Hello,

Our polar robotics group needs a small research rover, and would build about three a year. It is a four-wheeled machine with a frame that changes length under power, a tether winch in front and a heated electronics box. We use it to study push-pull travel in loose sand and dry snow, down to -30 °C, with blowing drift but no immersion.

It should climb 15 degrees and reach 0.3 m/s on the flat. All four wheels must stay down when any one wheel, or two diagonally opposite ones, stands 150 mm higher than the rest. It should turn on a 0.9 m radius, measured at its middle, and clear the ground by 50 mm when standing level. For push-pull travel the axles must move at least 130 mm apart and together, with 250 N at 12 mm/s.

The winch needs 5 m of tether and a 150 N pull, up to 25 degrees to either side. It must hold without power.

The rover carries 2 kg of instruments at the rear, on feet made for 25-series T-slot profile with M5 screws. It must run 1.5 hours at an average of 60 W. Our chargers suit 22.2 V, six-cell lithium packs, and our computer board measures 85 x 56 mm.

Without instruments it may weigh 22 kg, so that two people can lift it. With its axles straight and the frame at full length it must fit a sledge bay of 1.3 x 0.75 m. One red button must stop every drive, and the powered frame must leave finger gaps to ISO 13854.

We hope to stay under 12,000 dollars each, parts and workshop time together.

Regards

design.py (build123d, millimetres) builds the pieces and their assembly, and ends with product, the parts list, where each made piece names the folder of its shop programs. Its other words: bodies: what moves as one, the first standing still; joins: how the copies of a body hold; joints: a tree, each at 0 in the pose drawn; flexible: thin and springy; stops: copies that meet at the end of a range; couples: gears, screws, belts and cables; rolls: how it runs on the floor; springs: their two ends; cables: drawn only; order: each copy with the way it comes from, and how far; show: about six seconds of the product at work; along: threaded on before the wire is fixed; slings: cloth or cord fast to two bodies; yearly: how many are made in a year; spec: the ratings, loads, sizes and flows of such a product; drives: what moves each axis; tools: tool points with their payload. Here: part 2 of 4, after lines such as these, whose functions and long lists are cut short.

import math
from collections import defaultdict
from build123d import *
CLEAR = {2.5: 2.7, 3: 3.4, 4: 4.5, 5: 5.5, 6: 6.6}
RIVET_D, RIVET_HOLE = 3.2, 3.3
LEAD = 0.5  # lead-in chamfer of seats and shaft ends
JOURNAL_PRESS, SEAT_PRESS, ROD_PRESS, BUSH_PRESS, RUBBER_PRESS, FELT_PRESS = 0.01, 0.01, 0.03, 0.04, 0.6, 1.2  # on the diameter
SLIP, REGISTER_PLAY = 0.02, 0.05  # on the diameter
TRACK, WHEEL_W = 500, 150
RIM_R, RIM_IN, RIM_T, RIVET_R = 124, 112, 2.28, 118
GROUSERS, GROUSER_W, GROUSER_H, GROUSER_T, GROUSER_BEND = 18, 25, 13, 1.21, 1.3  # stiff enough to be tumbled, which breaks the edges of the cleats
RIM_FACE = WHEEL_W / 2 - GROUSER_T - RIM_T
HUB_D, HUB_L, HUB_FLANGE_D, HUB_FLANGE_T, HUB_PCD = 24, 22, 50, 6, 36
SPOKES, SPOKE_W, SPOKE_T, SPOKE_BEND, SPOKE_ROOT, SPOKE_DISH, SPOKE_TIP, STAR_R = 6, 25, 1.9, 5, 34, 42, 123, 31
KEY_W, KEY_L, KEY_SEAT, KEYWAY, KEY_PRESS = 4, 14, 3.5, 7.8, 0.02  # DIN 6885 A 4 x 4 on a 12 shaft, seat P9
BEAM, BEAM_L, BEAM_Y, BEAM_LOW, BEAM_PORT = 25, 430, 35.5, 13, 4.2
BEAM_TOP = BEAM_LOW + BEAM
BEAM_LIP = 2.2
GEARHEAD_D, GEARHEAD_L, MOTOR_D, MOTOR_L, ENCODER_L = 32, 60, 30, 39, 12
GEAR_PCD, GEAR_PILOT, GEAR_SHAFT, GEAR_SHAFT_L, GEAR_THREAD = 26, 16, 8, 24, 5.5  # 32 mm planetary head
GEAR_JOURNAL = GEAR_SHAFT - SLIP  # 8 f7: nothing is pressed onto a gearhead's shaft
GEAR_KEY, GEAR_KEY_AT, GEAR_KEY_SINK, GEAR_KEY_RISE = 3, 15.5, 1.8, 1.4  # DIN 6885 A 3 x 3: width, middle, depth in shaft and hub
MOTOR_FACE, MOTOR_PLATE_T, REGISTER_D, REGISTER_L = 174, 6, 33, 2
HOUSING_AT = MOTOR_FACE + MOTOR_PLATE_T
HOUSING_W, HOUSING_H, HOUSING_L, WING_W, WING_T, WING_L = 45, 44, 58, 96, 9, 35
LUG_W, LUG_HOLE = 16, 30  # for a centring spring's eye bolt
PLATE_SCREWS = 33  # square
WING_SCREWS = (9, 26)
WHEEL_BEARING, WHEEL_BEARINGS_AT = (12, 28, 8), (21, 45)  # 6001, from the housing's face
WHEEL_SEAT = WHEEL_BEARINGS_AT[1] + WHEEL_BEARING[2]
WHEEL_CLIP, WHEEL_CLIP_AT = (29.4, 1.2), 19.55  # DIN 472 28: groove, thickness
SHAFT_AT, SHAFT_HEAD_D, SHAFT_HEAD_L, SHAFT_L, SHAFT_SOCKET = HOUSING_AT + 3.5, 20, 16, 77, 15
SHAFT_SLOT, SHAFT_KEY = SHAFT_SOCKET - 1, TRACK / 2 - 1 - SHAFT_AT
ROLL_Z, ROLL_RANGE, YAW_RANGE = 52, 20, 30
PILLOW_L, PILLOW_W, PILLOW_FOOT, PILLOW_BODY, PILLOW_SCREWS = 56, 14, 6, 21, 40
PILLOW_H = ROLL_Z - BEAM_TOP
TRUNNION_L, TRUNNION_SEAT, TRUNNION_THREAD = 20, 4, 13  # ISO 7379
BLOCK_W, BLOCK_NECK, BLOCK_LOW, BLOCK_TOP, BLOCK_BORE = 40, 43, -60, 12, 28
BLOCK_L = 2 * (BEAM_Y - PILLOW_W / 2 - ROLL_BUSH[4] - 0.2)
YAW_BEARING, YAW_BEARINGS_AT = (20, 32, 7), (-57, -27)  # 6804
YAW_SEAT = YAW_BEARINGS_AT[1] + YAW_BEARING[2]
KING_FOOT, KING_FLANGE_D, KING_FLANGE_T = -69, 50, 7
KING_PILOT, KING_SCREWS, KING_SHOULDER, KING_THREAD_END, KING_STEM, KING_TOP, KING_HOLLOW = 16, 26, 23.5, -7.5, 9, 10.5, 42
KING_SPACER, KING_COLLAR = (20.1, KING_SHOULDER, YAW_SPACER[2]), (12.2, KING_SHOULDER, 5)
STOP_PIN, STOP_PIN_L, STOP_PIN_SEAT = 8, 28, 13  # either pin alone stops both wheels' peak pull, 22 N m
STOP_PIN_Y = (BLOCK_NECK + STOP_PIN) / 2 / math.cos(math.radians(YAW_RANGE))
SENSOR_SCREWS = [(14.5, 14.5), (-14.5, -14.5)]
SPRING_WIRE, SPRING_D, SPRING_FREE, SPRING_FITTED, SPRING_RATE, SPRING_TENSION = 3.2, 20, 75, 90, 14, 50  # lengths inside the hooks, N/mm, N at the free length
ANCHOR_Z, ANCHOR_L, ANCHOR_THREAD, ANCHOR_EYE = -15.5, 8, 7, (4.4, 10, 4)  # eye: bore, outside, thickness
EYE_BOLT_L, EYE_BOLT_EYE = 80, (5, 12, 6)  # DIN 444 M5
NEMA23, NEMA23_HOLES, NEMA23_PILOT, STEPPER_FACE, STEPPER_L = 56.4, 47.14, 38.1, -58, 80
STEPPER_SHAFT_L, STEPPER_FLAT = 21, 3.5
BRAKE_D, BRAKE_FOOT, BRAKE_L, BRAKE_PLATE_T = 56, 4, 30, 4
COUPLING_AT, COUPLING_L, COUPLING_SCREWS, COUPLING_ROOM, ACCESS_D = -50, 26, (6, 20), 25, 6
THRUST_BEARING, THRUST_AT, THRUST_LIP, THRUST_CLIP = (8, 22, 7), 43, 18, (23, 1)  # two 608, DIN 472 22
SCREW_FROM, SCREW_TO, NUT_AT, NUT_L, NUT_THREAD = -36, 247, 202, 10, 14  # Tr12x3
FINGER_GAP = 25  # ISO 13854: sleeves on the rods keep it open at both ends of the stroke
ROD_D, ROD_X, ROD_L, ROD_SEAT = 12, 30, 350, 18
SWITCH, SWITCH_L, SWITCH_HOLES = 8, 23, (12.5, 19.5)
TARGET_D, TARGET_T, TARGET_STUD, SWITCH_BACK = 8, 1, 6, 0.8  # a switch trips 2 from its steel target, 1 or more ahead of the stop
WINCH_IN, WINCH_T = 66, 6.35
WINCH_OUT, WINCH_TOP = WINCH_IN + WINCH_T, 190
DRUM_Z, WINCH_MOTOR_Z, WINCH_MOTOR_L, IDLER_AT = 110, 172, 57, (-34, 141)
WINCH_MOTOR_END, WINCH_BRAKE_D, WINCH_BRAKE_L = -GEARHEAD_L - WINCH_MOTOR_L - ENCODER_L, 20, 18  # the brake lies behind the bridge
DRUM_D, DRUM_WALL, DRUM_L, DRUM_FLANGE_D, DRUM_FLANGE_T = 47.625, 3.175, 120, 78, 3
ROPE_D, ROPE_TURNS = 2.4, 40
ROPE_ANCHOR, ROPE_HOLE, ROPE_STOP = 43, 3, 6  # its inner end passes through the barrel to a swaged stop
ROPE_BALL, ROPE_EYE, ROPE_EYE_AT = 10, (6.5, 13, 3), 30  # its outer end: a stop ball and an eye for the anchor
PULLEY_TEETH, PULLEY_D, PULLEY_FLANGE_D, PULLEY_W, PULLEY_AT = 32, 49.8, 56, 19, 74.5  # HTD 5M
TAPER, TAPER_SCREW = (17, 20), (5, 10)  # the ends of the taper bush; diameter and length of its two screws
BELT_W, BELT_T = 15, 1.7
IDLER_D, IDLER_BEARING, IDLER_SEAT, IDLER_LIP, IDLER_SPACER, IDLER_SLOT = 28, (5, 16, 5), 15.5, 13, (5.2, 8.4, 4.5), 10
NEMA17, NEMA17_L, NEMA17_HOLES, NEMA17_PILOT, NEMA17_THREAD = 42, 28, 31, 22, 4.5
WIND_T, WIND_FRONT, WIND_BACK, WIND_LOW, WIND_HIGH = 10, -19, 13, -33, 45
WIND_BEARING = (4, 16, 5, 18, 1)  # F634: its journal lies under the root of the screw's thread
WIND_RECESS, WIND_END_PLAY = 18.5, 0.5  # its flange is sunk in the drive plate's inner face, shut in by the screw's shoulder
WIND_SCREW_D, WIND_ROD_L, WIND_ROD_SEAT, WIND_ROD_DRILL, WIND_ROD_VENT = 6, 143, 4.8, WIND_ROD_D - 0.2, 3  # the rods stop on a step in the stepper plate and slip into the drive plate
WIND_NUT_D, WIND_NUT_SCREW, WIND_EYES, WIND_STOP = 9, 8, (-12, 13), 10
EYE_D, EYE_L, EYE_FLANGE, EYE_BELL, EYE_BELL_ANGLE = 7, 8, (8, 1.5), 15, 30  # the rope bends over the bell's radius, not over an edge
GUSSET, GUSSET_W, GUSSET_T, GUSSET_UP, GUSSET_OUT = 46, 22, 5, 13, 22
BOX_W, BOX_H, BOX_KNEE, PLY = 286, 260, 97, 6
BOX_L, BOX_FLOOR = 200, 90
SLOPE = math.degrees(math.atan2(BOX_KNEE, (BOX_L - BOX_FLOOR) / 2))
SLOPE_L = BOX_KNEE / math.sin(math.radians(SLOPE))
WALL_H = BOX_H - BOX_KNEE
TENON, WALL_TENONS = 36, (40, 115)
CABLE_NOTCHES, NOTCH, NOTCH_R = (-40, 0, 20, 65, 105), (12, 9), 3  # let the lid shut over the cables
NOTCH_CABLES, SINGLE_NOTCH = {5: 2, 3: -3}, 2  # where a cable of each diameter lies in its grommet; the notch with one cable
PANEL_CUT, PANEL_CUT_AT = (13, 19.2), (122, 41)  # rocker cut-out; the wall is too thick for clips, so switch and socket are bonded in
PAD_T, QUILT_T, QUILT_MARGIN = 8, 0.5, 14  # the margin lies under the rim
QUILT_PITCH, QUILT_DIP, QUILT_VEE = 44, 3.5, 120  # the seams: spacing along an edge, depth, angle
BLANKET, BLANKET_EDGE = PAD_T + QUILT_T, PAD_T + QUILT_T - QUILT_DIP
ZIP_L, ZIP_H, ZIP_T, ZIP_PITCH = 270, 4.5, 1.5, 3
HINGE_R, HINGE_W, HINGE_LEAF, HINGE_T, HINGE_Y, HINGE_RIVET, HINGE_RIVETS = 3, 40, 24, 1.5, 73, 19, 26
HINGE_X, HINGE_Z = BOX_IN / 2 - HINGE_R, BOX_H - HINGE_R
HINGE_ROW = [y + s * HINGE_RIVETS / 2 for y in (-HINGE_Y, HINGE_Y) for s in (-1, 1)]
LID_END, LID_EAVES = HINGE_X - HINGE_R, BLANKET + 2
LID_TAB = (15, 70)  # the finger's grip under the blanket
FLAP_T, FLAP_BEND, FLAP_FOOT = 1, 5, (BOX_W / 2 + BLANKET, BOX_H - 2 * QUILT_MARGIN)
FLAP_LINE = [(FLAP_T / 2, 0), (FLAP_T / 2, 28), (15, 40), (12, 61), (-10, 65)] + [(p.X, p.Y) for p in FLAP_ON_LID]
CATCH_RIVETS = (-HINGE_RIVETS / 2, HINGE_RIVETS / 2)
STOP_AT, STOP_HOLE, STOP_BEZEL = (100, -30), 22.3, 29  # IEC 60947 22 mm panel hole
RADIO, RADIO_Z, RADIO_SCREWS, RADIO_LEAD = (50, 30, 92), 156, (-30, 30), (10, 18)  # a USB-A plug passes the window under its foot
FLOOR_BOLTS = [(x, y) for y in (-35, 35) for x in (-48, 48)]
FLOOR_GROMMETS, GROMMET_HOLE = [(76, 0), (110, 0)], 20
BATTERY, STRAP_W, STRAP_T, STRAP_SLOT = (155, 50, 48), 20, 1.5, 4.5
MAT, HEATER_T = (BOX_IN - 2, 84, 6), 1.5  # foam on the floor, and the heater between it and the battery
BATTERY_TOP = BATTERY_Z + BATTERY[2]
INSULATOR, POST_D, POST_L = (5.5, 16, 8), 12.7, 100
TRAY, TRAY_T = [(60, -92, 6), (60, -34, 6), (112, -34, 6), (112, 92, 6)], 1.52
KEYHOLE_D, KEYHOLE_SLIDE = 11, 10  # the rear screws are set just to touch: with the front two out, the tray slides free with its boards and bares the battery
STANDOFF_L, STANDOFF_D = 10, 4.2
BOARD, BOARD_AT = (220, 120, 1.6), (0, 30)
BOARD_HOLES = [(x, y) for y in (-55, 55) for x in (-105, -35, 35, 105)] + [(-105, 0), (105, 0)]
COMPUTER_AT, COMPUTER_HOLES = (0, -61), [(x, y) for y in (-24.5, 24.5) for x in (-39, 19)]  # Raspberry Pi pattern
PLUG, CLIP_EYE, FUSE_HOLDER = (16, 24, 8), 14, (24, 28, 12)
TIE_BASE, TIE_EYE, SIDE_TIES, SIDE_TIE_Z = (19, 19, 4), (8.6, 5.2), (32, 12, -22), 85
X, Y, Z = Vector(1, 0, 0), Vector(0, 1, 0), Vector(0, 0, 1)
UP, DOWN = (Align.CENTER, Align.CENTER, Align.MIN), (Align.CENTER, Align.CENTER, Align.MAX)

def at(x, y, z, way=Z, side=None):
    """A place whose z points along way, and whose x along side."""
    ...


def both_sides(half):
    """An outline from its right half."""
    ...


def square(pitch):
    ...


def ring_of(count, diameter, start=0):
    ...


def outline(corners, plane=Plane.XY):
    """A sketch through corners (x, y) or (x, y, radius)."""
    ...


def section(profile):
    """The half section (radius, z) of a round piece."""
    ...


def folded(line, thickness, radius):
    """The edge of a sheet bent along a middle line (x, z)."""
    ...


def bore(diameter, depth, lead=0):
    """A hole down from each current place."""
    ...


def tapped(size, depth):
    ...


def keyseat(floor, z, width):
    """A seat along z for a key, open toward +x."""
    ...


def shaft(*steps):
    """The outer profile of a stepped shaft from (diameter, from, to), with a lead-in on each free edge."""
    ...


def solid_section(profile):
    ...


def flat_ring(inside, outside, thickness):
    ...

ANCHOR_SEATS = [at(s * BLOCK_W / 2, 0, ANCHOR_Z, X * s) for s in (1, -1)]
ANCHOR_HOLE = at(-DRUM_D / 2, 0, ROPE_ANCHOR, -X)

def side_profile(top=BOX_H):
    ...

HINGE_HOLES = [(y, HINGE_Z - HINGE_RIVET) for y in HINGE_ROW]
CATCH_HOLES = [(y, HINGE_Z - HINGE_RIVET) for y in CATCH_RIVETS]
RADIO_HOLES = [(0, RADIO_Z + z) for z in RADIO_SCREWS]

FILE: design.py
LID_HOLES = [(HINGE_X - HINGE_RIVET, y) for y in HINGE_ROW]


def box_side():
    """A side, notched for the tenons of floor, slopes and ends."""
    extrude(outline(side_profile()), PLY)
    notches = [Pos(0, 0)] + [Pos(s * BOX_L / 2, BOX_KNEE + y) * Rot(Z=90) for s in (-1, 1) for y in WALL_TENONS]
    notches += [Pos(s * (BOX_L + BOX_FLOOR) / 4, BOX_KNEE / 2) * Rot(Z=s * SLOPE) for s in (-1, 1)]
    with Locations(notches):
        Box(TENON + 0.2, 2 * PLY, 3 * PLY, mode=Mode.SUBTRACT)


def make_box_hinge_side():
    with BuildPart() as side:
        box_side()
        for places, diameter in ((HINGE_HOLES, RIVET_HOLE), (RADIO_HOLES, CLEAR[4])):
            with Locations(places):
                Hole(diameter / 2)
        with Locations((0, RADIO_Z)):
            Box(*RADIO_LEAD, 3 * PLY, mode=Mode.SUBTRACT)
    return side.part


def make_box_catch_side():
    with BuildPart() as side:
        box_side()
        with Locations(CATCH_HOLES):
            Hole(RIVET_HOLE / 2)
    return side.part


def lid_profile(grow=0):
    return [(-BOX_W / 2 - 2 * grow, -BOX_L / 2 - grow), (LID_END, -BOX_L / 2 - grow), (LID_END, BOX_L / 2 + grow), (-BOX_W / 2 - 2 * grow, BOX_L / 2 + grow)]


def make_lid():
    with BuildPart() as lid:
        extrude(outline(lid_profile()), PLY)
        with BuildSketch():
            with Locations((-BOX_W / 2, 0)):
                RectangleRounded(2 * LID_TAB[0], LID_TAB[1], 8)
        extrude(amount=PLY)
        with Locations(LID_HOLES):
            Hole(RIVET_HOLE / 2)
        with Locations(STOP_AT):
            Hole(STOP_HOLE / 2)
    return lid.part


def make_tray_post():
    with BuildPart() as post:
        Cylinder(POST_D / 2, POST_L, align=UP)
        with Locations(at(0, 0, POST_L), at(0, 0, 0, -Z)):
            tapped(5, 11)
    return post.part


BOARD_POSTS = [(BOARD_AT[0] + x, BOARD_AT[1] + y) for x, y in BOARD_HOLES]
COMPUTER_POSTS = [(COMPUTER_AT[0] + x, COMPUTER_AT[1] + y) for x, y in COMPUTER_HOLES]


def make_board_tray():
    with BuildPart() as tray:
        extrude(outline(both_sides(TRAY)), TRAY_T)
        with Locations(FLOOR_BOLTS):
            Hole(CLEAR[5] / 2)
        with BuildSketch():
            with Locations([(x - KEYHOLE_SLIDE, y) for x, y in FLOOR_BOLTS if y > 0]):
                Circle(KEYHOLE_D / 2)
                Rectangle(KEYHOLE_SLIDE, CLEAR[5], align=(Align.MIN, Align.CENTER))
        extrude(amount=TRAY_T, mode=Mode.SUBTRACT)
        with Locations(BOARD_POSTS + COMPUTER_POSTS):
            Hole(STANDOFF_D / 2)
    return tray.part


def make_control_board():
    with BuildPart() as board:
        Box(*BOARD, align=UP)
        with Locations(BOARD_HOLES):
            Hole(1.6)
    return board.part


# ================================================================ Blanket
def strip(width, start, end):
    return both_sides([(width / 2, start), (width / 2, end)])


def seams(corners):
    """The lines (start, end) along which a panel is quilted: its hem, and two sets of diagonals."""
    room, lines = outline(corners).bounding_box(), []
    for start, end in zip(map(Vector, corners), map(Vector, corners[1:] + corners[:1])):
        way = (end - start).normalized()
        lines += [(start + way.cross(Z) - way * PAD_T, end + way.cross(Z) + way * PAD_T)]
    w, h = room.size.X / 2 + PAD_T, room.size.Y / 2 + PAD_T
    count = round((w + h - 2 * PAD_T) / QUILT_PITCH)
    for shift in ((k + 0.5) * QUILT_PITCH for k in range(-count, count)):
        ends = max(-h, -w - shift), min(h, w - shift)
        lines += [tuple(room.center() + (shift + y, s * y) for y in ends) for s in (-1, 1)]
    return lines


def cushion(corners, windows, under=0):
    """A quilted panel, or what lies so far under its skin; windows are (x, y, width, height)."""
    spread = 2 * QUILT_DIP * math.tan(math.radians(QUILT_VEE / 2))
    vee = [(0, -QUILT_DIP), (spread, QUILT_DIP), (-spread, QUILT_DIP)]
    grooves = [extrude(outline(vee, Plane(at(a.X, a.Y, BLANKET - under, b - a, Z.cross(b - a)))), (b - a).length) for a, b in seams(corners)]
    plan = offset(outline(corners), -under, kind=Kind.INTERSECTION) if under else outline(corners)
    with BuildPart() as part:
        extrude(plan, BLANKET - under, dir=Z)
        for groove in grooves:
            add(groove, mode=Mode.SUBTRACT)
        for x, y, width, height in windows:
            with Locations((x, y)):
                Box(width + 2 * under, height + 2 * under, 3 * BLANKET, mode=Mode.SUBTRACT)
    return part.part


def pad(corners, windows, rivets=()):
    """The foam wadding."""
    wadding = cushion(corners, windows, QUILT_T)
    with BuildPart() as part:
        add(wadding)
        for place in rivets:
            with Locations(place):
                Hole(RIVET_D + 0.3)
    return part.part


def quilt(corners, windows):
    """Gold foil cloth, drawn over its pad, turned round the edges and bonded down into the seams."""
    skin, wadding = cushion(corners, windows), cushion(corners, windows, QUILT_T)
    with BuildPart() as part:
        add(skin)
        add(wadding, mode=Mode.SUBTRACT)
    return part.part


END_QUILT = strip(BOX_W + 2 * BLANKET_EDGE, 0, WALL_H - QUILT_MARGIN), [(*PANEL_CUT_AT, PANEL_CUT[0] + 5, PANEL_CUT[1] + 5)]
SLOPE_QUILT = strip(BOX_W + 2 * BLANKET_EDGE, 0, SLOPE_L), []
HINGE_SIDE_QUILT = side_profile(BOX_H - QUILT_MARGIN), [(0, RADIO_Z, 16, RADIO[2] - 14)]
CATCH_SIDE_QUILT = side_profile(BOX_H - QUILT_MARGIN), []
LID_QUILT = lid_profile(LID_EAVES), [(*STOP_AT, STOP_BEZEL + 4, STOP_BEZEL + 4)]


def make_end_pad():
    return pad(*END_QUILT)


def make_slope_pad():
    return pad(*SLOPE_QUILT)


def make_hinge_side_pad():
    return pad(*HINGE_SIDE_QUILT, HINGE_HOLES)


def make_catch_side_pad():
    return pad(*CATCH_SIDE_QUILT, CATCH_HOLES)


def make_lid_pad():
    return pad(*LID_QUILT, LID_HOLES)


def make_end_quilt():
    return quilt(*END_QUILT)


def make_slope_quilt():
    return quilt(*SLOPE_QUILT)


def make_hinge_side_quilt():
    return quilt(*HINGE_SIDE_QUILT)


def make_catch_side_quilt():
    return quilt(*CATCH_SIDE_QUILT)


def make_lid_quilt():
    return quilt(*LID_QUILT)


def make_blanket_flap():
    """The slack fold that joins the blankets of side and lid, and roofs the hinge."""
    with BuildPart() as flap:
        extrude(folded(FLAP_LINE, FLAP_T, FLAP_BEND), BOX_L / 2, both=True)
    return flap.part


# ================================================================ Standard parts
def hexagon(across_flats, z0, z1, mode=Mode.ADD):
    with BuildSketch(Plane.XY.offset(z0), mode=Mode.PRIVATE) as sketch:
        RegularPolygon(across_flats / 2, 6, major_radius=False)
    extrude(sketch.sketch, z1 - z0, mode=mode)


def round_bar(diameter, z0, z1, mode=Mode.ADD):
    with Locations((0, 0, z0)):
        Cylinder(diameter / 2, z1 - z0, align=UP, mode=mode)


def screw(d, length, head, key):
    """head: its half section from the shank outward."""
    top = head[-1][1]
    with BuildPart() as part:
        revolve(section([(0, -length), (0.38 * d, -length), (d / 2, 0.12 * d - length), *head, (0, top)]))
        hexagon(key, top - 0.4 * d, top, Mode.SUBTRACT)
    return part.part


def make_cap_screw(d, length):
    r = {4: 7, 5: 8.5, 6: 10}[d] / 2
    return screw(d, length, [(d / 2, 0), (r, 0), (r, 0.9 * d), (0.9 * r, d)], d - 1)


def make_button_screw(d, length):
    r = {2.5: 4.7, 3: 5.7, 4: 7.6, 5: 9.5}[d] / 2
    return screw(d, length, [(d / 2, 0), (r, 0), (r, 0.08 * d), (0.85 * r, 0.3 * d, 0.3 * d), (0.45 * r, 0.55 * d)], {2.5: 1.5, 3: 2, 4: 2.5, 5: 3}[d])


def make_countersunk_screw(d, length):
    return screw(d, length, [(d / 2, -0.62 * d), (1.12 * d, 0)], {3: 2, 4: 2.5}[d])


def make_set_screw(d, length):
    return screw(d, length, [(d / 2, 0)], d / 2)


def make_trunnion():
    return screw(8, TRUNNION_L + TRUNNION_THREAD, [(4, -TRUNNION_L), (4.99, -TRUNNION_L), (4.99, 0), (8, 0), (8, 6), (7, 7)], 5)


def make_nut(d, across_flats, height, collar=0):
    with BuildPart() as nut:
        hexagon(across_flats, 0, height)
        if collar:
            round_bar(0.93 * across_flats, height, collar)
        Hole(d / 2)
    return nut.part


def make_rivet(grip):
    r, h = 0.875 * RIVET_D, 0.6 * RIVET_D
    with BuildPart() as rivet:
        revolve(section([(0, -grip - h), (r, -grip - h, h - 0.1), (r, -grip), (RIVET_D / 2, -grip), (RIVET_D / 2, 0), (r, 0), (r, h, h - 0.1), (0, h)]))
    return rivet.part


def make_pin(d, length):
    with BuildPart() as pin:
        Cylinder(d / 2, length, align=UP)
        chamfer(pin.edges().filter_by(GeomType.CIRCLE), min(0.1 * d, 0.07 * length))
    return pin.part


def make_target_stalk():
    with BuildPart() as stalk:
        round_bar(3, -TARGET_STUD, 0)
        round_bar(TARGET_D, 0, FINGER_GAP)
    return stalk.part


def make_key(width):
    with BuildPart() as key:
        with BuildSketch():
            SlotOverall(KEY_L, width, rotation=90)
        extrude(amount=width)
    return key.part


def eye(z, inside, outside, thickness):
    """A flat eye on the z axis, its hole along x."""
    with Locations(at(0, 0, z, X)):
        Cylinder(outside / 2, thickness)
        Hole(inside / 2)


def make_spring_anchor():
    with BuildPart() as anchor:
        round_bar(5, -ANCHOR_THREAD, 0)
        hexagon(8, 0, ANCHOR_L / 2)
        eye(ANCHOR_L, *ANCHOR_EYE)
    return anchor.part


def make_eye_bolt():
    with BuildPart() as bolt:
        round_bar(5, 4, EYE_BOLT_L)
        eye(0, *EYE_BOLT_EYE)
    return bolt.part


def make_roll_spring(length):
    """Along z, from the inside of one hook to the inside of the other."""
    # Its coils are drawn as a tube
    r, inside = (SPRING_D - SPRING_WIRE) / 2, SPRING_D / 2 - SPRING_WIRE
    with BuildPart() as hook:
        with BuildSketch():
            with Locations((r, 0)):
                Circle(SPRING_WIRE / 2)
        revolve(axis=Axis.Y, revolution_arc=240)
    with BuildPart() as spring:
        round_bar(SPRING_D, 2 * inside, length - 2 * inside)
        Hole(inside)
        with Locations(Pos(0, 0, inside) * Rot(Y=-55), at(0, 0, length - inside, -Z) * Rot(Y=-55)):
            add(hook.part)
    return spring.part


def make_rope_eye():
    with BuildPart() as terminal:
        with Locations((0, 0, ROPE_BALL / 2)):
            Sphere(ROPE_BALL / 2)
        round_bar(5.5, 0, ROPE_EYE_AT - 5)
        eye(ROPE_EYE_AT, *ROPE_EYE)
    return terminal.part


def make_rope_eyelet():
    """Belled at the flanged end of its throat."""
    r, mouth, outside = ROPE_HOLE / 2, EYE_FLANGE[1], (EYE_D - REGISTER_PLAY) / 2
    turn = math.radians(EYE_BELL_ANGLE)
    throat, lip = (r, mouth - EYE_BELL * math.sin(turn)), (r + EYE_BELL * (1 - math.cos(turn)), mouth)
    with BuildPart() as eyelet:
        with BuildSketch(Plane.XZ):
            with BuildLine():
                Polyline(lip, (EYE_FLANGE[0] / 2, mouth), (EYE_FLANGE[0] / 2, 0), (outside, 0), (outside, -EYE_L), (r + 0.2, -EYE_L), throat)
                TangentArc(throat, lip, tangent=(0, 1))
            make_face()
        revolve()
    return eyelet.part


def make_inner_ring(d, outside, width, *flange):
    # A bearing's balls and seals are left out
    return flat_ring(d, d + 0.32 * (outside - d), width)


def make_outer_ring(d, outside, width, flange_d=0, flange_t=0):
    with BuildPart() as ring:
        Cylinder(outside / 2, width, align=UP)
        chamfer(ring.edges().filter_by(GeomType.CIRCLE), 0.3)
        if flange_d:
            round_bar(flange_d, 0, flange_t)
        Hole((d + 0.32 * (outside - d)) / 2 + 0.3)
    return ring.part


def make_circlip(groove, thickness):
    with BuildPart() as clip:
        with BuildSketch():
            Circle(groove / 2)
            Circle(0.41 * groove, mode=Mode.SUBTRACT)
            with Locations([(0.39 * groove, s * 0.16 * groove) for s in (-1, 1)]):
                Circle(0.07 * groove)
                Circle(0.03 * groove, mode=Mode.SUBTRACT)
            Rectangle(groove, 0.2 * groove, align=(Align.MIN, Align.CENTER), mode=Mode.SUBTRACT)
        extrude(amount=thickness)
    return clip.part


def make_plain_circlip(groove, thickness, wall):
    with BuildPart() as clip:
        with BuildSketch():
            Circle(groove / 2)
            Circle(groove / 2 - wall, mode=Mode.SUBTRACT)
            Rectangle(groove, 0.2 * groove, align=(Align.MIN, Align.CENTER), mode=Mode.SUBTRACT)
        extrude(amount=thickness)
    return clip.part


def make_bush(inside, seat, length, flange_d, flange_t, over=BUSH_PRESS):
    with BuildPart() as bush:
        round_bar(seat + over, -length, 0)
        round_bar(flange_d, 0, flange_t)
        Hole(inside / 2)
    return bush.part


def make_t_nut(holes):
    """Lies along x in a slot whose face is z = 0."""
    with BuildPart() as nut:
        extrude(outline(both_sides([(4.5, -6), (6, -4.4), (6, -BEAM_LIP), (3.1, -BEAM_LIP), (3.1, -0.6)]), Plane.YZ.offset(holes[0] - 6)), holes[-1] - holes[0] + 12, dir=X)
        with Locations([(x, 0) for x in holes]):
            Hole(2.5)
    return nut.part


def make_gusset():
    inner = GUSSET - GUSSET_T - 2
    with BuildPart() as gusset:
        extrude(outline([(0, 0), (GUSSET, 0), (GUSSET, 2), (2, GUSSET), (0, GUSSET)], Plane.XZ), GUSSET_W / 2, both=True)
        extrude(outline([(GUSSET_T, GUSSET_T, 1), (inner, GUSSET_T, 1), (GUSSET_T, inner, 1)], Plane.XZ), GUSSET_W, both=True, mode=Mode.SUBTRACT)
        with Locations(at(GUSSET_T, 0, GUSSET_UP, X), at(GUSSET_OUT, 0, GUSSET_T)):
            bore(CLEAR[5], GUSSET_T)
            Cylinder(5.2, GUSSET, align=UP, mode=Mode.SUBTRACT)
    return gusset.part


def make_access_plug():
    with BuildPart() as plug:
        round_bar(ACCESS_D + RUBBER_PRESS, -5, 0)
        round_bar(ACCESS_D + 4, 0, 1.2)
    return plug.part


def make_grommet(cables):
    # The slits by which the cables go in are left off
    with BuildPart() as grommet:
        round_bar(GROMMET_HOLE + 3, -2, 0)
        round_bar(GROMMET_HOLE, 0, PLY)
        round_bar(GROMMET_HOLE + 3, PLY, PLY + 2)
        for x, y, d in cables:
            with Locations((x, y)):
                Hole(d / 2)
    return grommet.part


def make_notch_grommet(*diameters):
    """Slides into a notch in the rim, shuts it, and grips its cables; y is up from the rim."""
    def tongue(grow):
        return both_sides([(NOTCH[0] / 2 + grow, -NOTCH[1] - grow, NOTCH_R + grow), (NOTCH[0] / 2 + grow, 0)])

    with BuildPart() as grommet:
        extrude(outline(tongue(0)), -PLY)
        for z in (0, -PLY - 1):
            extrude(outline(tongue(1.5), Plane.XY.offset(z)), 1)
        for d in diameters:
            with Locations((NOTCH_CABLES[d], -NOTCH[1] / 2)):
                Hole(d / 2)
    return grommet.part


def make_zip_half():
    with BuildPart() as half:
        with BuildSketch(Plane.XZ):
            Rectangle(ZIP_L, ZIP_H / 2, align=(Align.CENTER, Align.MIN))
            with GridLocations(ZIP_PITCH, 0, ZIP_L // ZIP_PITCH, 1):
                Rectangle(ZIP_PITCH / 2, ZIP_H, align=(Align.CENTER, Align.MIN))
        extrude(amount=ZIP_T / 2, both=True)
    return half.part


def make_inline_plug(width=PLUG[0]):
    """A plug in its socket, with the latch on top."""
    with BuildPart() as plug:
        Box(width, *PLUG[1:], align=UP)
        chamfer(plug.edges().filter_by(Axis.Y).group_by(Axis.Z)[-1], 1.5)
        extrude(outline([(-6, PLUG[2]), (6, PLUG[2]), (6, PLUG[2] + 1), (-6, PLUG[2] + 3)], Plane.YZ), 2.5, both=True)
    return plug.part


def make_cable_clip():
    with BuildPart() as clip:
        Box(19, 19, 2, align=UP)
        with Locations(at(0, 0, CLIP_EYE / 2 + 2, Y)):
            Cylinder(CLIP_EYE / 2 + 1.5, 8)
            Hole(CLIP_EYE / 2 - 0.1)
    return clip.part


def make_cable_tie():
    # Each tie is pulled tight on its own bundle; all are drawn at one size
    with BuildPart() as tie:
        Box(*TIE_BASE, align=UP)
        with BuildSketch(Plane.XZ):
            with Locations((0, TIE_BASE[2] + TIE_EYE[1] / 2)):
                SlotOverall(TIE_EYE[0] + 2, TIE_EYE[1] + 2)
                SlotOverall(*TIE_EYE, mode=Mode.SUBTRACT)
        extrude(amount=1.8, both=True)
    return tie.part


def make_fuse_holder():
    with BuildPart() as holder:
        Box(*FUSE_HOLDER, align=UP)
        fillet(holder.edges().filter_by(Axis.Y).group_by(Axis.Z)[-1], 3)
    return holder.part


# ================================================================ Bought units (z = 0 is the mounting face)
def flat(z0, z1, from_axis=STEPPER_FLAT):
    with Locations((from_axis, 0, z0)):
        Box(2, 10, z1 - z0, align=(Align.MIN, Align.CENTER, Align.MIN), mode=Mode.SUBTRACT)


def make_gearmotor(motor_length):
    with BuildPart() as motor:
        revolve(solid_section(shaft((MOTOR_D, -GEARHEAD_L - motor_length, -GEARHEAD_L), (GEARHEAD_D, -GEARHEAD_L, 0), (GEAR_PILOT - 0.03, 0, 2))))
        round_bar(GEAR_SHAFT + 0.04, -16, 2, Mode.SUBTRACT)
        with Locations(ring_of(4, GEAR_PCD, 45)):
            bore(3, GEAR_THREAD)
    return motor.part


def make_gearmotor_shaft():
    with BuildPart() as part:
        revolve(solid_section(shaft((GEAR_JOURNAL, -16, GEAR_SHAFT_L))))
        keyseat(GEAR_SHAFT / 2 - GEAR_KEY_SINK, GEAR_KEY_AT, GEAR_KEY)
    return part.part


def make_gearmotor_encoder(motor_length):
    with BuildPart() as cap:
        round_bar(MOTOR_D, -GEARHEAD_L - motor_length - ENCODER_L, -GEARHEAD_L - motor_length)
        fillet(cap.edges().sort_by(Axis.Z)[0], 1.5)
    return cap.part


def make_winch_brake():
    with BuildPart() as brake:
        round_bar(WINCH_BRAKE_D, WINCH_MOTOR_END - WINCH_BRAKE_L, WINCH_MOTOR_END)
        chamfer(brake.edges().sort_by(Axis.Z)[0], LEAD)
    return brake.part


def make_slide_motor():
    with BuildPart() as motor:
        with BuildSketch():
            RectangleRounded(NEMA23, NEMA23, 4)
        extrude(amount=-STEPPER_L)
        with BuildSketch(*[Plane.XY.offset(-z) for z in range(12, STEPPER_L, 14)]):
            Rectangle(2 * NEMA23, 2 * NEMA23)
            RectangleRounded(NEMA23 - 1.6, NEMA23 - 1.6, 3.2, mode=Mode.SUBTRACT)
        extrude(amount=-1.5, mode=Mode.SUBTRACT)
        round_bar(NEMA23_PILOT - 0.05, 0, 1.6)
        Hole(4.02)
        with Locations(square(NEMA23_HOLES)):
            Hole(CLEAR[4] / 2)
    return motor.part


BRAKE_END = -STEPPER_L - BRAKE_L - BRAKE_PLATE_T


def make_slide_motor_shaft():
    with BuildPart() as part:
        revolve(solid_section(shaft((8, -STEPPER_L - 20, STEPPER_SHAFT_L))))
        hexagon(10, BRAKE_END + 1.5, -STEPPER_L - 20)
        flat(6, STEPPER_SHAFT_L)
    return part.part


def make_slide_brake():
    with BuildPart() as brake:
        with BuildSketch(Plane.XY.offset(-STEPPER_L)):
            RectangleRounded(NEMA23, NEMA23, 4)
        extrude(amount=-BRAKE_FOOT)
        round_bar(BRAKE_D - 1, -STEPPER_L - BRAKE_L, -STEPPER_L)
        Hole(6.5)
        with Locations(square(NEMA23_HOLES)):
            Hole(CLEAR[4] / 2)
    return brake.part


def make_brake_plate():
    with BuildPart() as plate:
        with BuildSketch(Plane.XY.offset(BRAKE_END)):
            Circle(BRAKE_D / 2)
            Circle(6.2, mode=Mode.SUBTRACT)
            with PolarLocations(24, 4, 45):
                Circle(1.7, mode=Mode.SUBTRACT)
            for start in (60, 180, 300):
                SlotArc(Edge.make_circle(14, start_angle=start - 25, end_angle=start + 25), 2.6, mode=Mode.SUBTRACT)
        extrude(amount=BRAKE_PLATE_T)
    return plate.part


def make_coupling():
    # Its helical slit is left off
    with BuildPart() as coupling:
        round_bar(20, 0, COUPLING_L)
        round_bar(8, 0, COUPLING_L / 2 + 0.5, Mode.SUBTRACT)
        Hole(3)
        with Locations([at(10, 0, z, X) for z in COUPLING_SCREWS]):
            bore(4, 10)
    return coupling.part


def make_slide_screw():
    # Its trapezoidal thread is drawn plain
    collar = THRUST_AT + 2 * THRUST_BEARING[2]
    with BuildPart() as part:
        revolve(solid_section(shaft((6, SCREW_FROM, THRUST_AT - 8), (8, THRUST_AT - 8, collar), (12, collar, SCREW_TO))))
        flat(SCREW_FROM, SCREW_FROM + 12, 2.5)
    return part.part


def make_slide_nut():
    with BuildPart() as nut:
        hexagon(19, 0, NUT_L)
        round_bar(18, NUT_L, NUT_L + NUT_THREAD)
        Hole(6.05)
    return nut.part


def make_guide_rod():
    with BuildPart() as rod:
        revolve(solid_section(shaft((ROD_D, 0, ROD_L))))
        with Locations(at(0, 0, ROD_L), at(0, 0, 0, -Z)):
            bore(6, 14)
    return rod.part


def make_proximity_switch():
    """The limit switches sense at y = 0, the home switch at the top of that end."""
    with BuildPart() as switch:
        Box(SWITCH, SWITCH_L, SWITCH, align=(Align.CENTER, Align.MIN, Align.MIN))
        with Locations([(0, y) for y in SWITCH_HOLES]):
            Hole(CLEAR[3] / 2)
    return switch.part


def make_yaw_encoder():
    with BuildPart() as encoder:
        with BuildSketch():
            RectangleRounded(37, 37, 4)
        extrude(amount=2.5)
        round_bar(22, 0, 11)
        with Locations(SENSOR_SCREWS):
            Hole(CLEAR[3] / 2)
    return encoder.part


def make_wind_motor():
    with BuildPart() as motor:
        Box(NEMA17, NEMA17, NEMA17_L, align=DOWN)
        chamfer(motor.edges().filter_by(Axis.Z), 4)
        chamfer(motor.faces().sort_by(Axis.Z)[0].edges(), 1)
        round_bar(NEMA17_PILOT - 0.04, 0, 2)
        round_bar(WIND_SCREW_D + 0.04, -20, 2, Mode.SUBTRACT)
        with Locations(square(NEMA17_HOLES)):
            bore(3, NEMA17_THREAD)
    return motor.part


def make_wind_screw():
    # Its thread, 4.7 at the root, is drawn plain
    bearing = WINCH_OUT + WINCH_IN
    shoulder, end = bearing - WIND_END_PLAY, bearing + WIND_BEARING[2]
    with BuildPart() as part:
        revolve(solid_section(shaft((WIND_SCREW_D, -20, shoulder), (WIND_BEARING[0] - SLIP, shoulder, end))))
    return part.part


def make_wind_nut():
    with BuildPart() as nut:
        round_bar(WIND_NUT_D, -WIND_T, 0)
        round_bar(22, 0, 3)
        Hole(WIND_SCREW_D / 2 + 0.05)
        with GridLocations(2 * WIND_NUT_SCREW, 0, 2, 1):
            Hole(CLEAR[3] / 2)
    return nut.part


def make_pulley():
    with BuildPart() as pulley:
        with BuildSketch():
            Circle(PULLEY_D / 2)
            with PolarLocations(PULLEY_D / 2 - 0.6, PULLEY_TEETH):
                Circle(1.6, mode=Mode.SUBTRACT)
        extrude(amount=PULLEY_W)
        round_bar(PULLEY_FLANGE_D, 0, 1.5)
        round_bar(PULLEY_FLANGE_D, PULLEY_W - 1.5, PULLEY_W)
        Cone(TAPER[0] / 2, TAPER[1] / 2, PULLEY_W, align=UP, mode=Mode.SUBTRACT)
        with Locations(at(0, 0, PULLEY_W)), GridLocations(TAPER[1], 0, 2, 1):
            bore(*TAPER_SCREW)
    return pulley.part


def make_taper_bush(inside):
    """Two screws along the axis draw it into the pulley, which shuts its slit on the keyed shaft."""
    # The screws are drawn as part of it
    face = PULLEY_W - 1
    with BuildPart() as bush:
        Cone((TAPER[0] + KEY_PRESS) / 2, (TAPER[1] + KEY_PRESS) / 2, PULLEY_W, align=UP)
        round_bar(TAPER[1] + 1, face, PULLEY_W, Mode.SUBTRACT)
        with GridLocations(TAPER[1], 0, 2, 1):
            round_bar(TAPER_SCREW[0], PULLEY_W + 1 - TAPER_SCREW[1], face)
        with BuildSketch(Plane.XY.offset(face)):
            with GridLocations(TAPER[1], 0, 2, 1):
                RegularPolygon(TAPER_SCREW[0] / 4, 6, major_radius=False)
        extrude(amount=-2, mode=Mode.SUBTRACT)
        Hole((inside - KEY_PRESS) / 2)
        Box(inside / 2 + GEAR_KEY_RISE, GEAR_KEY + SLIP, PULLEY_W, align=(Align.MIN, Align.CENTER, Align.MIN), mode=Mode.SUBTRACT)
        Box(1, TAPER[1], PULLEY_W, align=(Align.CENTER, Align.MIN, Align.MIN), mode=Mode.SUBTRACT)
    return bush.part


def belt_loop(grow):
    """Round both pulleys and pressed in by the idler, grow outside the tooth tips."""
    r, back = PULLEY_D / 2 + grow, IDLER_D / 2 + BELT_T - grow
    half = (WINCH_MOTOR_Z - DRUM_Z) / 2
    turn = math.atan2(-half, IDLER_AT[0]) - math.acos((r + back) / math.hypot(half, IDLER_AT[0]))
    x0, y0 = r * math.cos(turn), half + r * math.sin(turn)
    x1, y1 = IDLER_AT[0] - back * math.cos(turn), -back * math.sin(turn)
    with BuildSketch() as loop:
        with BuildLine():
            Line((r, -half), (r, half))
            ThreePointArc((x1, y1), (IDLER_AT[0] + back, 0), (x1, -y1))
            for s in (-1, 1):
                ThreePointArc((r, s * half), (0, s * (half + r)), (x0, s * y0))
                Line((x0, s * y0), (x1, s * y1))
        make_face()
    return loop.sketch


def make_belt():
    # The belt's teeth are left off
    with BuildPart() as belt:
        extrude(belt_loop(BELT_T), BELT_W / 2, both=True)
        extrude(belt_loop(0), BELT_W, both=True, mode=Mode.SUBTRACT)
    return belt.part

def make_rope():
    # One layer, its turns drawn as rings
    half, crest = ROPE_TURNS * ROPE_D / 2, DRUM_D / 2 + ROPE_D
    valley = crest - 0.4 * ROPE_D
    with BuildPart() as rope:
        with BuildSketch(Plane.XZ):
            with BuildLine():
                Polyline((valley, half), (DRUM_D / 2, half), (DRUM_D / 2, -half), (valley, -half))
                for z in (k * ROPE_D - half for k in range(ROPE_TURNS)):
                    ThreePointArc((valley, z), (crest, z + ROPE_D / 2), (valley, z + ROPE_D))
            make_face()
        revolve()
        with Locations(ANCHOR_HOLE * Pos(0, 0, 1)):
            Cylinder(ROPE_D / 2, DRUM_WALL + 2, align=DOWN)
        with Locations(ANCHOR_HOLE * Pos(0, 0, -DRUM_WALL - 0.25)):
            Cylinder(ROPE_STOP / 2, ROPE_STOP, align=DOWN)
    return rope.part


def make_battery():
    with BuildPart() as battery:
        Box(*BATTERY, align=UP)
        fillet(battery.edges().filter_by(Axis.X), 3)
    return battery.part


def make_heater():
    """A silicone mat; thermostat, thermal fuse and thermistor lie in the boss at its end."""
    with BuildPart() as heater:
        Box(*BATTERY[:2], HEATER_T, align=UP)
        with Locations((BATTERY[0] / 2, -12)):
            Box(14, 20, 6, align=(Align.MIN, Align.CENTER, Align.MIN))
    return heater.part


def make_strap():
    inside = both_sides([(BATTERY[1] / 2, 0), (BATTERY[1] / 2, BATTERY_TOP, 3)])
    outside = both_sides([(BATTERY[1] / 2 + STRAP_T, -STRAP_T, STRAP_T), (BATTERY[1] / 2 + STRAP_T, BATTERY_TOP + STRAP_T, 3 + STRAP_T)])
    with BuildPart() as strap:
        extrude(outline(outside, Plane.YZ), STRAP_W / 2, both=True)
        extrude(outline(inside, Plane.YZ), STRAP_W, both=True, mode=Mode.SUBTRACT)
    return strap.part


def make_computer():
    with BuildPart() as computer:
        with BuildSketch():
            RectangleRounded(85, 56, 3)
        extrude(amount=1.5)
        with Locations(COMPUTER_HOLES):
            Hole(CLEAR[2.5] / 2)
        for place, size in (((34, -19), (17, 13, 16)), ((34, -1), (17, 13, 16)), ((32, 18), (21, 16, 13.5)), ((-10, 24.5), (51, 5, 8.5)), ((-13, 4), (15, 15, 8))):
            with Locations((*place, 1.5)):
                Box(*size, align=UP)
    return computer.part


def make_radio():
    """Stands out along z from the box's side, on a foot that reaches through the blanket."""
    with BuildPart() as radio:
        with Locations((0, 0, BLANKET + 1)):
            Box(RADIO[1], RADIO[2], RADIO[0], align=UP)
        fillet(radio.edges().filter_by(Axis.X), 3)
        Box(14, RADIO[2] - 16, BLANKET + 1, align=UP)
        with BuildSketch(Plane.YZ.offset(-RADIO[1] / 2)):
            with Locations((-17, 35)):
                Circle(10.5)
                Circle(9, mode=Mode.SUBTRACT)
            with Locations((-37, 33)):
                Rectangle(1, 40)
        extrude(amount=1, mode=Mode.SUBTRACT)
        with Locations([at(0, y, 0, -Z) for y in RADIO_SCREWS]):
            bore(4, 8)
    return radio.part


def make_antenna():
    root = BLANKET + 1 + RADIO[0]
    with BuildPart() as antenna:
        with BuildSketch(Plane.YZ.offset(-RADIO[1] / 2)):
            with Locations((18, root + 14)):
                SlotOverall(128, 24)
        extrude(amount=12)
        fillet(antenna.faces().filter_by(Axis.X).edges(), 3)
        with Locations((6 - RADIO[1] / 2, -32, root)):
            Cylinder(4.5, 8, align=UP)
    return antenna.part


def make_wall_leaf():
    """The fixed half of a friction hinge, about its pin along z."""
    with BuildPart() as leaf:
        extrude(outline([(HINGE_R - HINGE_T, 0), (HINGE_R - HINGE_T, -HINGE_LEAF), (HINGE_R, -HINGE_LEAF), (HINGE_R, 0)]), HINGE_W / 2, both=True)
        Cylinder(HINGE_R - 0.05, HINGE_W)
        Cylinder(HINGE_R + 0.3, HINGE_W / 2, mode=Mode.SUBTRACT)
        Cylinder(1.42, HINGE_W)
        with Locations([at(HINGE_R, -HINGE_RIVET, z, X) for z in CATCH_RIVETS]):
            bore(RIVET_HOLE, HINGE_T)
    return leaf.part


def make_lid_leaf():
    """Its knuckle is a slit spring band that grips the pin."""
    with BuildPart() as leaf:
        extrude(outline([(0, HINGE_R - HINGE_T), (0, HINGE_R), (-HINGE_LEAF, HINGE_R), (-HINGE_LEAF, HINGE_R - HINGE_T)]), HINGE_W / 2, both=True)
        Cylinder(HINGE_R - 0.05, HINGE_W)
        with Locations([at(0, 0, s * HINGE_W / 2, Z * s) for s in (-1, 1)]):
            bore(2 * HINGE_R + 0.6, HINGE_W / 4 + 0.05)
        Hole(1.4)
        Box(HINGE_R, 0.6, HINGE_W, align=(Align.MAX, Align.CENTER, Align.CENTER), mode=Mode.SUBTRACT)
        with Locations([at(-HINGE_RIVET, HINGE_R, z, Y) for z in CATCH_RIVETS]):
            bore(RIVET_HOLE, HINGE_T)
    return leaf.part


def make_catch():
    """On the wall's inner face, y up from the rim."""
    with BuildPart() as catch:
        extrude(outline(strip(HINGE_W, -HINGE_R - HINGE_LEAF, -1)), HINGE_T)
        extrude(outline(strip(30, -14, -1)), 12)
        with Locations([(x, z - BOX_H) for x, z in CATCH_HOLES]):
            Hole(RIVET_HOLE / 2)
    return catch.part


def make_strike():
    with BuildPart() as strike:
        Box(10, 30, 1, align=DOWN)
    return strike.part


def make_stop_switch():
    with BuildPart() as switch:
        revolve(solid_section([(10, -40), (10, -14), (11, -14), (11, 0), (STOP_BEZEL / 2, 0), (STOP_BEZEL / 2, 3), (9, 6), (9, 12), (7, 12), (7, 20)]))
    return switch.part


def make_stop_button():
    with BuildPart() as button:
        revolve(section([(0, 20), (7, 20), (7, 17), (13, 17, 2), (19.5, 34, 2), (12, 38, 12), (0, 38)]))
    return button.part


def panel_part():
    """The body and bezel that fill a rocker cut-out."""
    Box(19, 12.7, 11, align=DOWN)
    Box(7.8, 4.8, 17.1, align=DOWN)
    Box(21, 15, 2, align=UP)


def make_main_switch():
    with BuildPart() as switch:
        panel_part()
        extrude(outline([(-8.3, 2), (8.3, 2), (8.3, 5.1), (-8.3, 3.1)], Plane.XZ), 5, both=True)
    return switch.part


def make_charge_socket():
    with BuildPart() as socket:
        panel_part()
        extrude(outline([(-7, -3.3), (4.6, -3.3), (7, -1.2), (7, 1.2), (4.6, 3.3), (-7, 3.3)]), 9)
        with Locations([(x, 0, 9) for x in (-3.6, 3.6)]):
            bore(3.6, 8)
    return socket.part


# ================================================================ Where each copy sits, what it moves with, and the order of assembly
PLACES, BODIES = defaultdict(list), defaultdict(list, {"rear axle": []})
JOINS, JOINTS, STOPS, COUPLES, DRIVES, TYRES, CABLES, SPRINGS, SPRING_LENGTHS = [], [], [], [], [], [], [], [], {}


def point(frame, x=0, y=0, z=0):
    return [round(v, 3) for v in (frame * Pos(x, y, z)).position]


def direction(frame, way):
    return [round(v, 6) for v in (frame * Pos(Vector(way).normalized())).position - frame.position]


def place(piece, body, where):
    """Names the next copy of a piece."""
    PLACES[piece].append(where)
    name = f"{piece}-{len(PLACES[piece])}"
    BODIES[body].append(name)
    return name


def join(kind, copies, to):
    JOINS.extend([name, to, kind] for name in ([copies] if isinstance(copies, str) else copies))


def joint(name, kind, on, moves, frame, axis, **more):
    JOINTS.append({"name": name, "type": kind, "on": on, "moves": moves, "at": point(frame), "axis": direction(frame, axis), **more})


class Group:
    """A sub-assembly: its copies are placed in one frame, in the order in which they go in."""

    def __init__(self, name, frame, body):
        self.name, self.frame, self.body, self.steps = name, frame, body, []

    def unit(self, parts, where=Pos(), way=Z, travel=40, **how):
        """Pieces, or (piece, body), that go in together; way, in their own axes, is where they come from."""
        names = [place(*((p, self.body) if isinstance(p, str) else p), self.frame * where) for p in parts]
        self.steps.append({"put": names, **(how or {"from": direction(self.frame * where, way), "travel": travel})} if self.steps else {"put": names})
        return names

    def put(self, piece, where=Pos(), way=Z, travel=40, body=None, **how):
        return self.unit([(piece, body or self.body)], where, way, travel, **how)[0]

    def each(self, piece, places, way=Z, travel=40, body=None):
        """Copies of one piece; those that come the same way share a step."""
        first = len(self.steps)
        names = [self.put(piece, where, way, travel, body) for where in places]
        ways = defaultdict(list)
        for step in self.steps[first:]:
            ways[tuple(step["from"])] += step["put"]
        self.steps[first:] = [{"put": copies, "from": list(way), "travel": travel} for way, copies in ways.items()]
        return names

    def bearing(self, piece, inner_body, outer_body, where, way=Z, travel=60):
        return self.unit([(f"{piece} inner ring", inner_body), (f"{piece} outer ring", outer_body)], where, way, travel)

    def take(self, group, way, travel):
        """A finished sub-assembly, coming from way in its own frame."""
        self.steps += [{"group": group.name, "steps": group.steps}, {"put": ["@" + group.name], "from": direction(group.frame, way), "travel": travel}]


GEAR_KEY_PLACE = at(GEAR_SHAFT / 2 - GEAR_KEY_SINK, 0, GEAR_KEY_AT, X)


def build_drive(name, frame, axle):
    """Housing, bearings, wheel shaft and gearmotor."""
    drive = Group(name + " drive", frame, axle)
    turn = frame.inverse() * WHEEL_FRAMES[name] * Pos(0, 0, -TRACK / 2)
    housing = drive.put("Drive housing", Pos(0, 0, HOUSING_AT))
    join("glue", drive.put("Felt seal", Pos(0, 0, HOUSING_AT + WHEEL_SEAT + 0.3), -Z, 70), housing)
    rings = [drive.bearing("Wheel bearing", name, axle, Pos(0, 0, HOUSING_AT + WHEEL_BEARINGS_AT[1]), -Z)]
    drive.put("Wheel spacer", Pos(0, 0, HOUSING_AT + WHEEL_BEARINGS_AT[0] + WHEEL_BEARING[2]), -Z, 60, name)
    rings += [drive.bearing("Wheel bearing", name, axle, Pos(0, 0, HOUSING_AT + WHEEL_BEARINGS_AT[0]), -Z)]
    join("snap", drive.put("Wheel circlip", Pos(0, 0, HOUSING_AT + WHEEL_CLIP_AT + 0.1), -Z), housing)
    wheel_shaft = drive.put("Wheel shaft", turn * Pos(0, 0, SHAFT_AT), -Z, 90, name)
    join("press", [inner for inner, _ in rings], wheel_shaft)  # the outer rings slide in, between shoulder and circlip

    motor = Group(name + " motor", frame * Pos(0, 0, MOTOR_FACE), axle)
    case, _ = motor.unit(["Wheel gearmotor", "Wheel motor encoder"])
    output = place("Wheel gearmotor shaft", name, motor.frame * turn)
    motor.steps[0]["put"].append(output)
    join("press", motor.put("Gear key", turn * GEAR_KEY_PLACE, body=name), output)
    motor.put("Motor plate")
    motor.each("Screw M3x12", [Pos(x, y, MOTOR_PLATE_T + REGISTER_L) for x, y in ring_of(4, GEAR_PCD, 45)])
    drive.take(motor, -Z, 40)
    drive.each("Cap screw M4x12", [at(x, y, MOTOR_FACE, -Z) for x, y in square(PLATE_SCREWS)], travel=130)
    drive.put("Seal sleeve", Pos(0, 0, HOUSING_AT + WHEEL_SEAT), body=name)
    join("press", drive.put("Key", turn * at(KEY_SEAT, 0, SHAFT_AT + SHAFT_KEY, X), body=name), wheel_shaft)
    # 30 mN m x 190 x 0.6 efficiency
    DRIVES.append({"joint": name, "by": [case, output], "rated": 3.4, "peak": 6, "speed": 144})
    return drive


def build_wheel(name):
    wheel = Group(name + " cage", WHEEL_FRAMES[name], name)
    faces, clamp = [Pos(), Rot(X=180)], HUB_FLANGE_T / 2 + SPOKE_T
    wheel.put("Hub")
    wheel.each("Spoke star", faces)
    wheel.each("Screw M4x16", [at(x, y, -clamp, -Z) for x, y in ring_of(SPOKES, HUB_PCD)], travel=90)
    wheel.each("Lock nut M4", [Pos(x, y, clamp) for x, y in ring_of(SPOKES, HUB_PCD)], travel=90)
    wheel.each("Rim ring", [face * Pos(0, 0, RIM_FACE) for face in faces])
    turns = [Rot(Z=360 * k / GROUSERS) for k in range(GROUSERS)]
    TYRES.append([name, *wheel.each("Grouser", [turn * at(RIM_R, 0, 0, X, Z) for turn in turns])])
    for piece, on_spoke in (("Spoke rivet", True), ("Rim rivet", False)):
        wheel.each(piece, [face * turn * Pos(RIVET_R, 0, WHEEL_W / 2) for face in faces for k, turn in enumerate(turns) if (k * SPOKES % GROUSERS == 0) == on_spoke])
    return wheel


def build_axle(end, frame):
    """Two beams and two drives; the wings of the housings end flush with the beams."""
    axle = Group(end + " axle", frame, end + " axle")
    drives = [build_drive(f"{end} {side} wheel", frame * at(0, 0, 0, X * s), axle.body) for side, s in SIDES]
    axle.steps += [{"group": drives[0].name, "steps": drives[0].steps}, {"put": ["@" + drives[0].name]}]
    for y in (-BEAM_Y, BEAM_Y):
        beam = Group(f"{end} beam {'ahead' if y < 0 else 'behind'}", frame * Pos(0, y, 0), axle.body)
        beam.put("Axle beam", Pos(0, 0, BEAM_LOW + BEAM / 2))
        for x in [PILLOW_SCREWS / 2] + [WINCH_OUT + GUSSET_OUT] * (end == "front"):
            beam.each("T-nut", [at(s * x, 0, BEAM_TOP, Z, X * s) for s in (-1, 1)], X, BEAM_L / 2)
        beam.each("Double T-nut", [at(s * HOUSING_AT, 0, BEAM_LOW, -Z, X * s) for s in (-1, 1)], X, 50)
        if end == "front" and y < 0:  # a nut parked in the front slot, for instruments
            parked = at(-HOUSING_AT, -BEAM / 2, BEAM_LOW + BEAM / 2, -Y, -X)
            beam.put("Double T-nut", parked, X, 50)
            beam.each("Set screw M5x8", [parked * Pos(x, 0, 0) for x in WING_SCREWS])
        axle.take(beam, Z, 40)
    axle.take(drives[1], -Y, 60)
    axle.each("Cap screw M5x16", [at(s * (HOUSING_AT + x), y, BEAM_LOW - WING_T, -Z) for s in (-1, 1) for x in WING_SCREWS for y in (-BEAM_Y, BEAM_Y)])
    return axle


def hook_point(inside, thickness):
    """How far beyond the middle of an eye the inside of a spring's hook lies, resting on both edges of the hole."""
    r = SPRING_D / 2 - SPRING_WIRE
    return inside / 2 - r + math.sqrt(r * r - thickness**2 / 4)


def fit_roll_springs(block_frame):
    """Each spring is hooked on slack, and then drawn out by the nut of its eye bolt."""
    axle = FRAME.inverse() * AXLE_FRAMES["rear"]
    near, far = hook_point(*ANCHOR_EYE[::2]), hook_point(*EYE_BOLT_EYE[::2])
    reach = BLOCK_W / 2 + ANCHOR_L + near + math.sqrt(SPRING_FITTED**2 - (ROLL_Z + ANCHOR_Z - LUG_HOLE) ** 2) + far
    for (side, s), seat in zip(SIDES, ANCHOR_SEATS):
        anchor, bolt = block_frame * seat, axle * at(s * reach, 0, LUG_HOLE, X * s)
        rover.put("Spring anchor, thread lock", anchor, travel=15, body="rear roll block")
        rover.put("Eye bolt", bolt, -Z, 35, "rear axle")
        rover.put("Lock nut M5", axle * at(s * HOUSING_AT, 0, LUG_HOLE, X * s), travel=70, body="rear axle")
        start, end = (anchor * Pos(0, 0, ANCHOR_L)).position, bolt.position
        way = (end - start).normalized()
        start, end = start + way * near, end - way * far
        SPRING_LENGTHS[side] = (end - start).length
        spring = rover.put(f"Roll spring, {side}", at(*start, way, Y), Y * s, body="rear axle")
        SPRINGS.append({"copy": spring, "from": ["rear roll block", point(FRAME, *start)], "to": ["rear axle", point(FRAME, *end)]})


def hang_axle(end, body, seat, centre, yaw, roll):
    """Kingpin, axle and roll block at one end of the spine; yaw and roll are the angles at which they stand."""
    turned, knuckle = centre * Rot(Z=yaw), end + " roll block"
    kingpin = rover.put("Kingpin", centre, body=body)
    rover.each("Countersunk screw M4x16", [centre * Pos(x, y, KING_FOOT + KING_FLANGE_T) for x, y in square(KING_SCREWS)], travel=100, body=body)
    pins = rover.each("Yaw stop pin", [centre * Pos(0, s * STOP_PIN_Y, KING_FOOT - STOP_PIN_SEAT) for s in (-1, 1)], body=body)
    join("press", pins, seat)
    join("glue", rover.put("Encoder magnet", centre * Pos(0, 0, KING_TOP - 3), body=body), kingpin)  # magnetised across its diameter
    rover.take(build_axle(end, AXLE_FRAMES[end]), direction(Rot(Y=-roll), Z), 150)
    beam = f"Axle beam-{len(PLACES['Axle beam'])}"

    gimbal = Group(knuckle, FRAME * turned, knuckle)
    block = gimbal.put("Roll block")
    rings = [gimbal.bearing("Yaw bearing", body, knuckle, Pos(0, 0, YAW_BEARINGS_AT[1]), -Z)]
    for spacer, turns_with in (("Yaw spacer", knuckle), ("Kingpin spacer", body)):
        gimbal.put(spacer, Pos(0, 0, YAW_BEARINGS_AT[0] + YAW_BEARING[2]), -Z, body=turns_with)
    rings += [gimbal.bearing("Yaw bearing", body, knuckle, Pos(0, 0, YAW_BEARINGS_AT[0]), -Z)]
    join("snap", gimbal.put("Yaw circlip", at(0, 0, YAW_BEARINGS_AT[0], -Z)), block)
    join("press", [outer for _, outer in rings], block)  # the inner rings slide on the kingpin, whose nut clamps them on their spacer
    rover.take(gimbal, Z, 100)
    rover.put("Kingpin collar", centre * Pos(0, 0, YAW_SEAT), body=body)
    rover.put("Kingpin nut, thread lock", centre * Pos(0, 0, YAW_SEAT + KING_COLLAR[2]), body=body)
    # The trunnions bring both pillow blocks into line before these are screwed down
    on_beams = AXLE_FRAMES[end] * Pos(0, 0, BEAM_TOP)
    for s in (-1, 1):
        pillow = Group(f"{end} pillow block {'ahead' if s < 0 else 'behind'}", on_beams * Pos(0, s * BEAM_Y, 0), end + " axle")
        housing = pillow.put("Pillow block")
        join("press", pillow.put("Roll bush", at(0, -s * PILLOW_W / 2, PILLOW_H, Y * -s)), housing)
        rover.take(pillow, Y * s, 30)
    rover.each("Trunnion", [turned * at(0, s * (BLOCK_L / 2 - TRUNNION_SEAT + TRUNNION_L), 0, Y * s) for s in (-1, 1)], body=knuckle)
    feet = [FRAME.inverse() * on_beams * Pos(s * PILLOW_SCREWS / 2, y, PILLOW_FOOT) for s in (-1, 1) for y in (-BEAM_Y, BEAM_Y)]
    rover.each("Screw M5x12, thread lock", feet, body=end + " axle")
    if end == "rear":
        fit_roll_springs(turned)
    else:  # screws shut the unused holes
        rover.each("Screw M5x6, thread lock", [turned * seat for seat in ANCHOR_SEATS], travel=15, body=knuckle)
    rover.put("Yaw encoder", turned * Pos(0, 0, BLOCK_TOP), body=knuckle)
    rover.each("Screw M3x8", [turned * Pos(x, y, BLOCK_TOP + 2.5) for x, y in SENSOR_SCREWS], body=knuckle)

    pivots = [(end + " yaw", body, knuckle, Z, YAW_RANGE, yaw, [block, pins[0]], {"after": UPRIGHT}),
              (end + " roll", knuckle, end + " axle", Y, ROLL_RANGE, roll, [beam, block], {})]
    for name, on, moves, axis, limit, now, pair, more in pivots:
        ends = [round(s * limit - now, 2) for s in (-1, 1)]
        if end == "rear":  # the chain of joints starts at the rear axle
            on, moves, axis = moves, on, -axis
        joint(name, "hinge", on, moves, FRAME * turned, axis, range=ends, holds_by="load", **more)  # passive: the ground, the centring springs and the wheels' speeds set it
        STOPS.extend({"joint": name, "at": angle, "between": pair} for angle in ends)
    for side, s in SIDES:
        joint(f"{end} {side} wheel", "hinge", end + " axle", f"{end} {side} wheel", AXLE_FRAMES[end] * Pos(s * TRACK / 2, 0, 0), X)
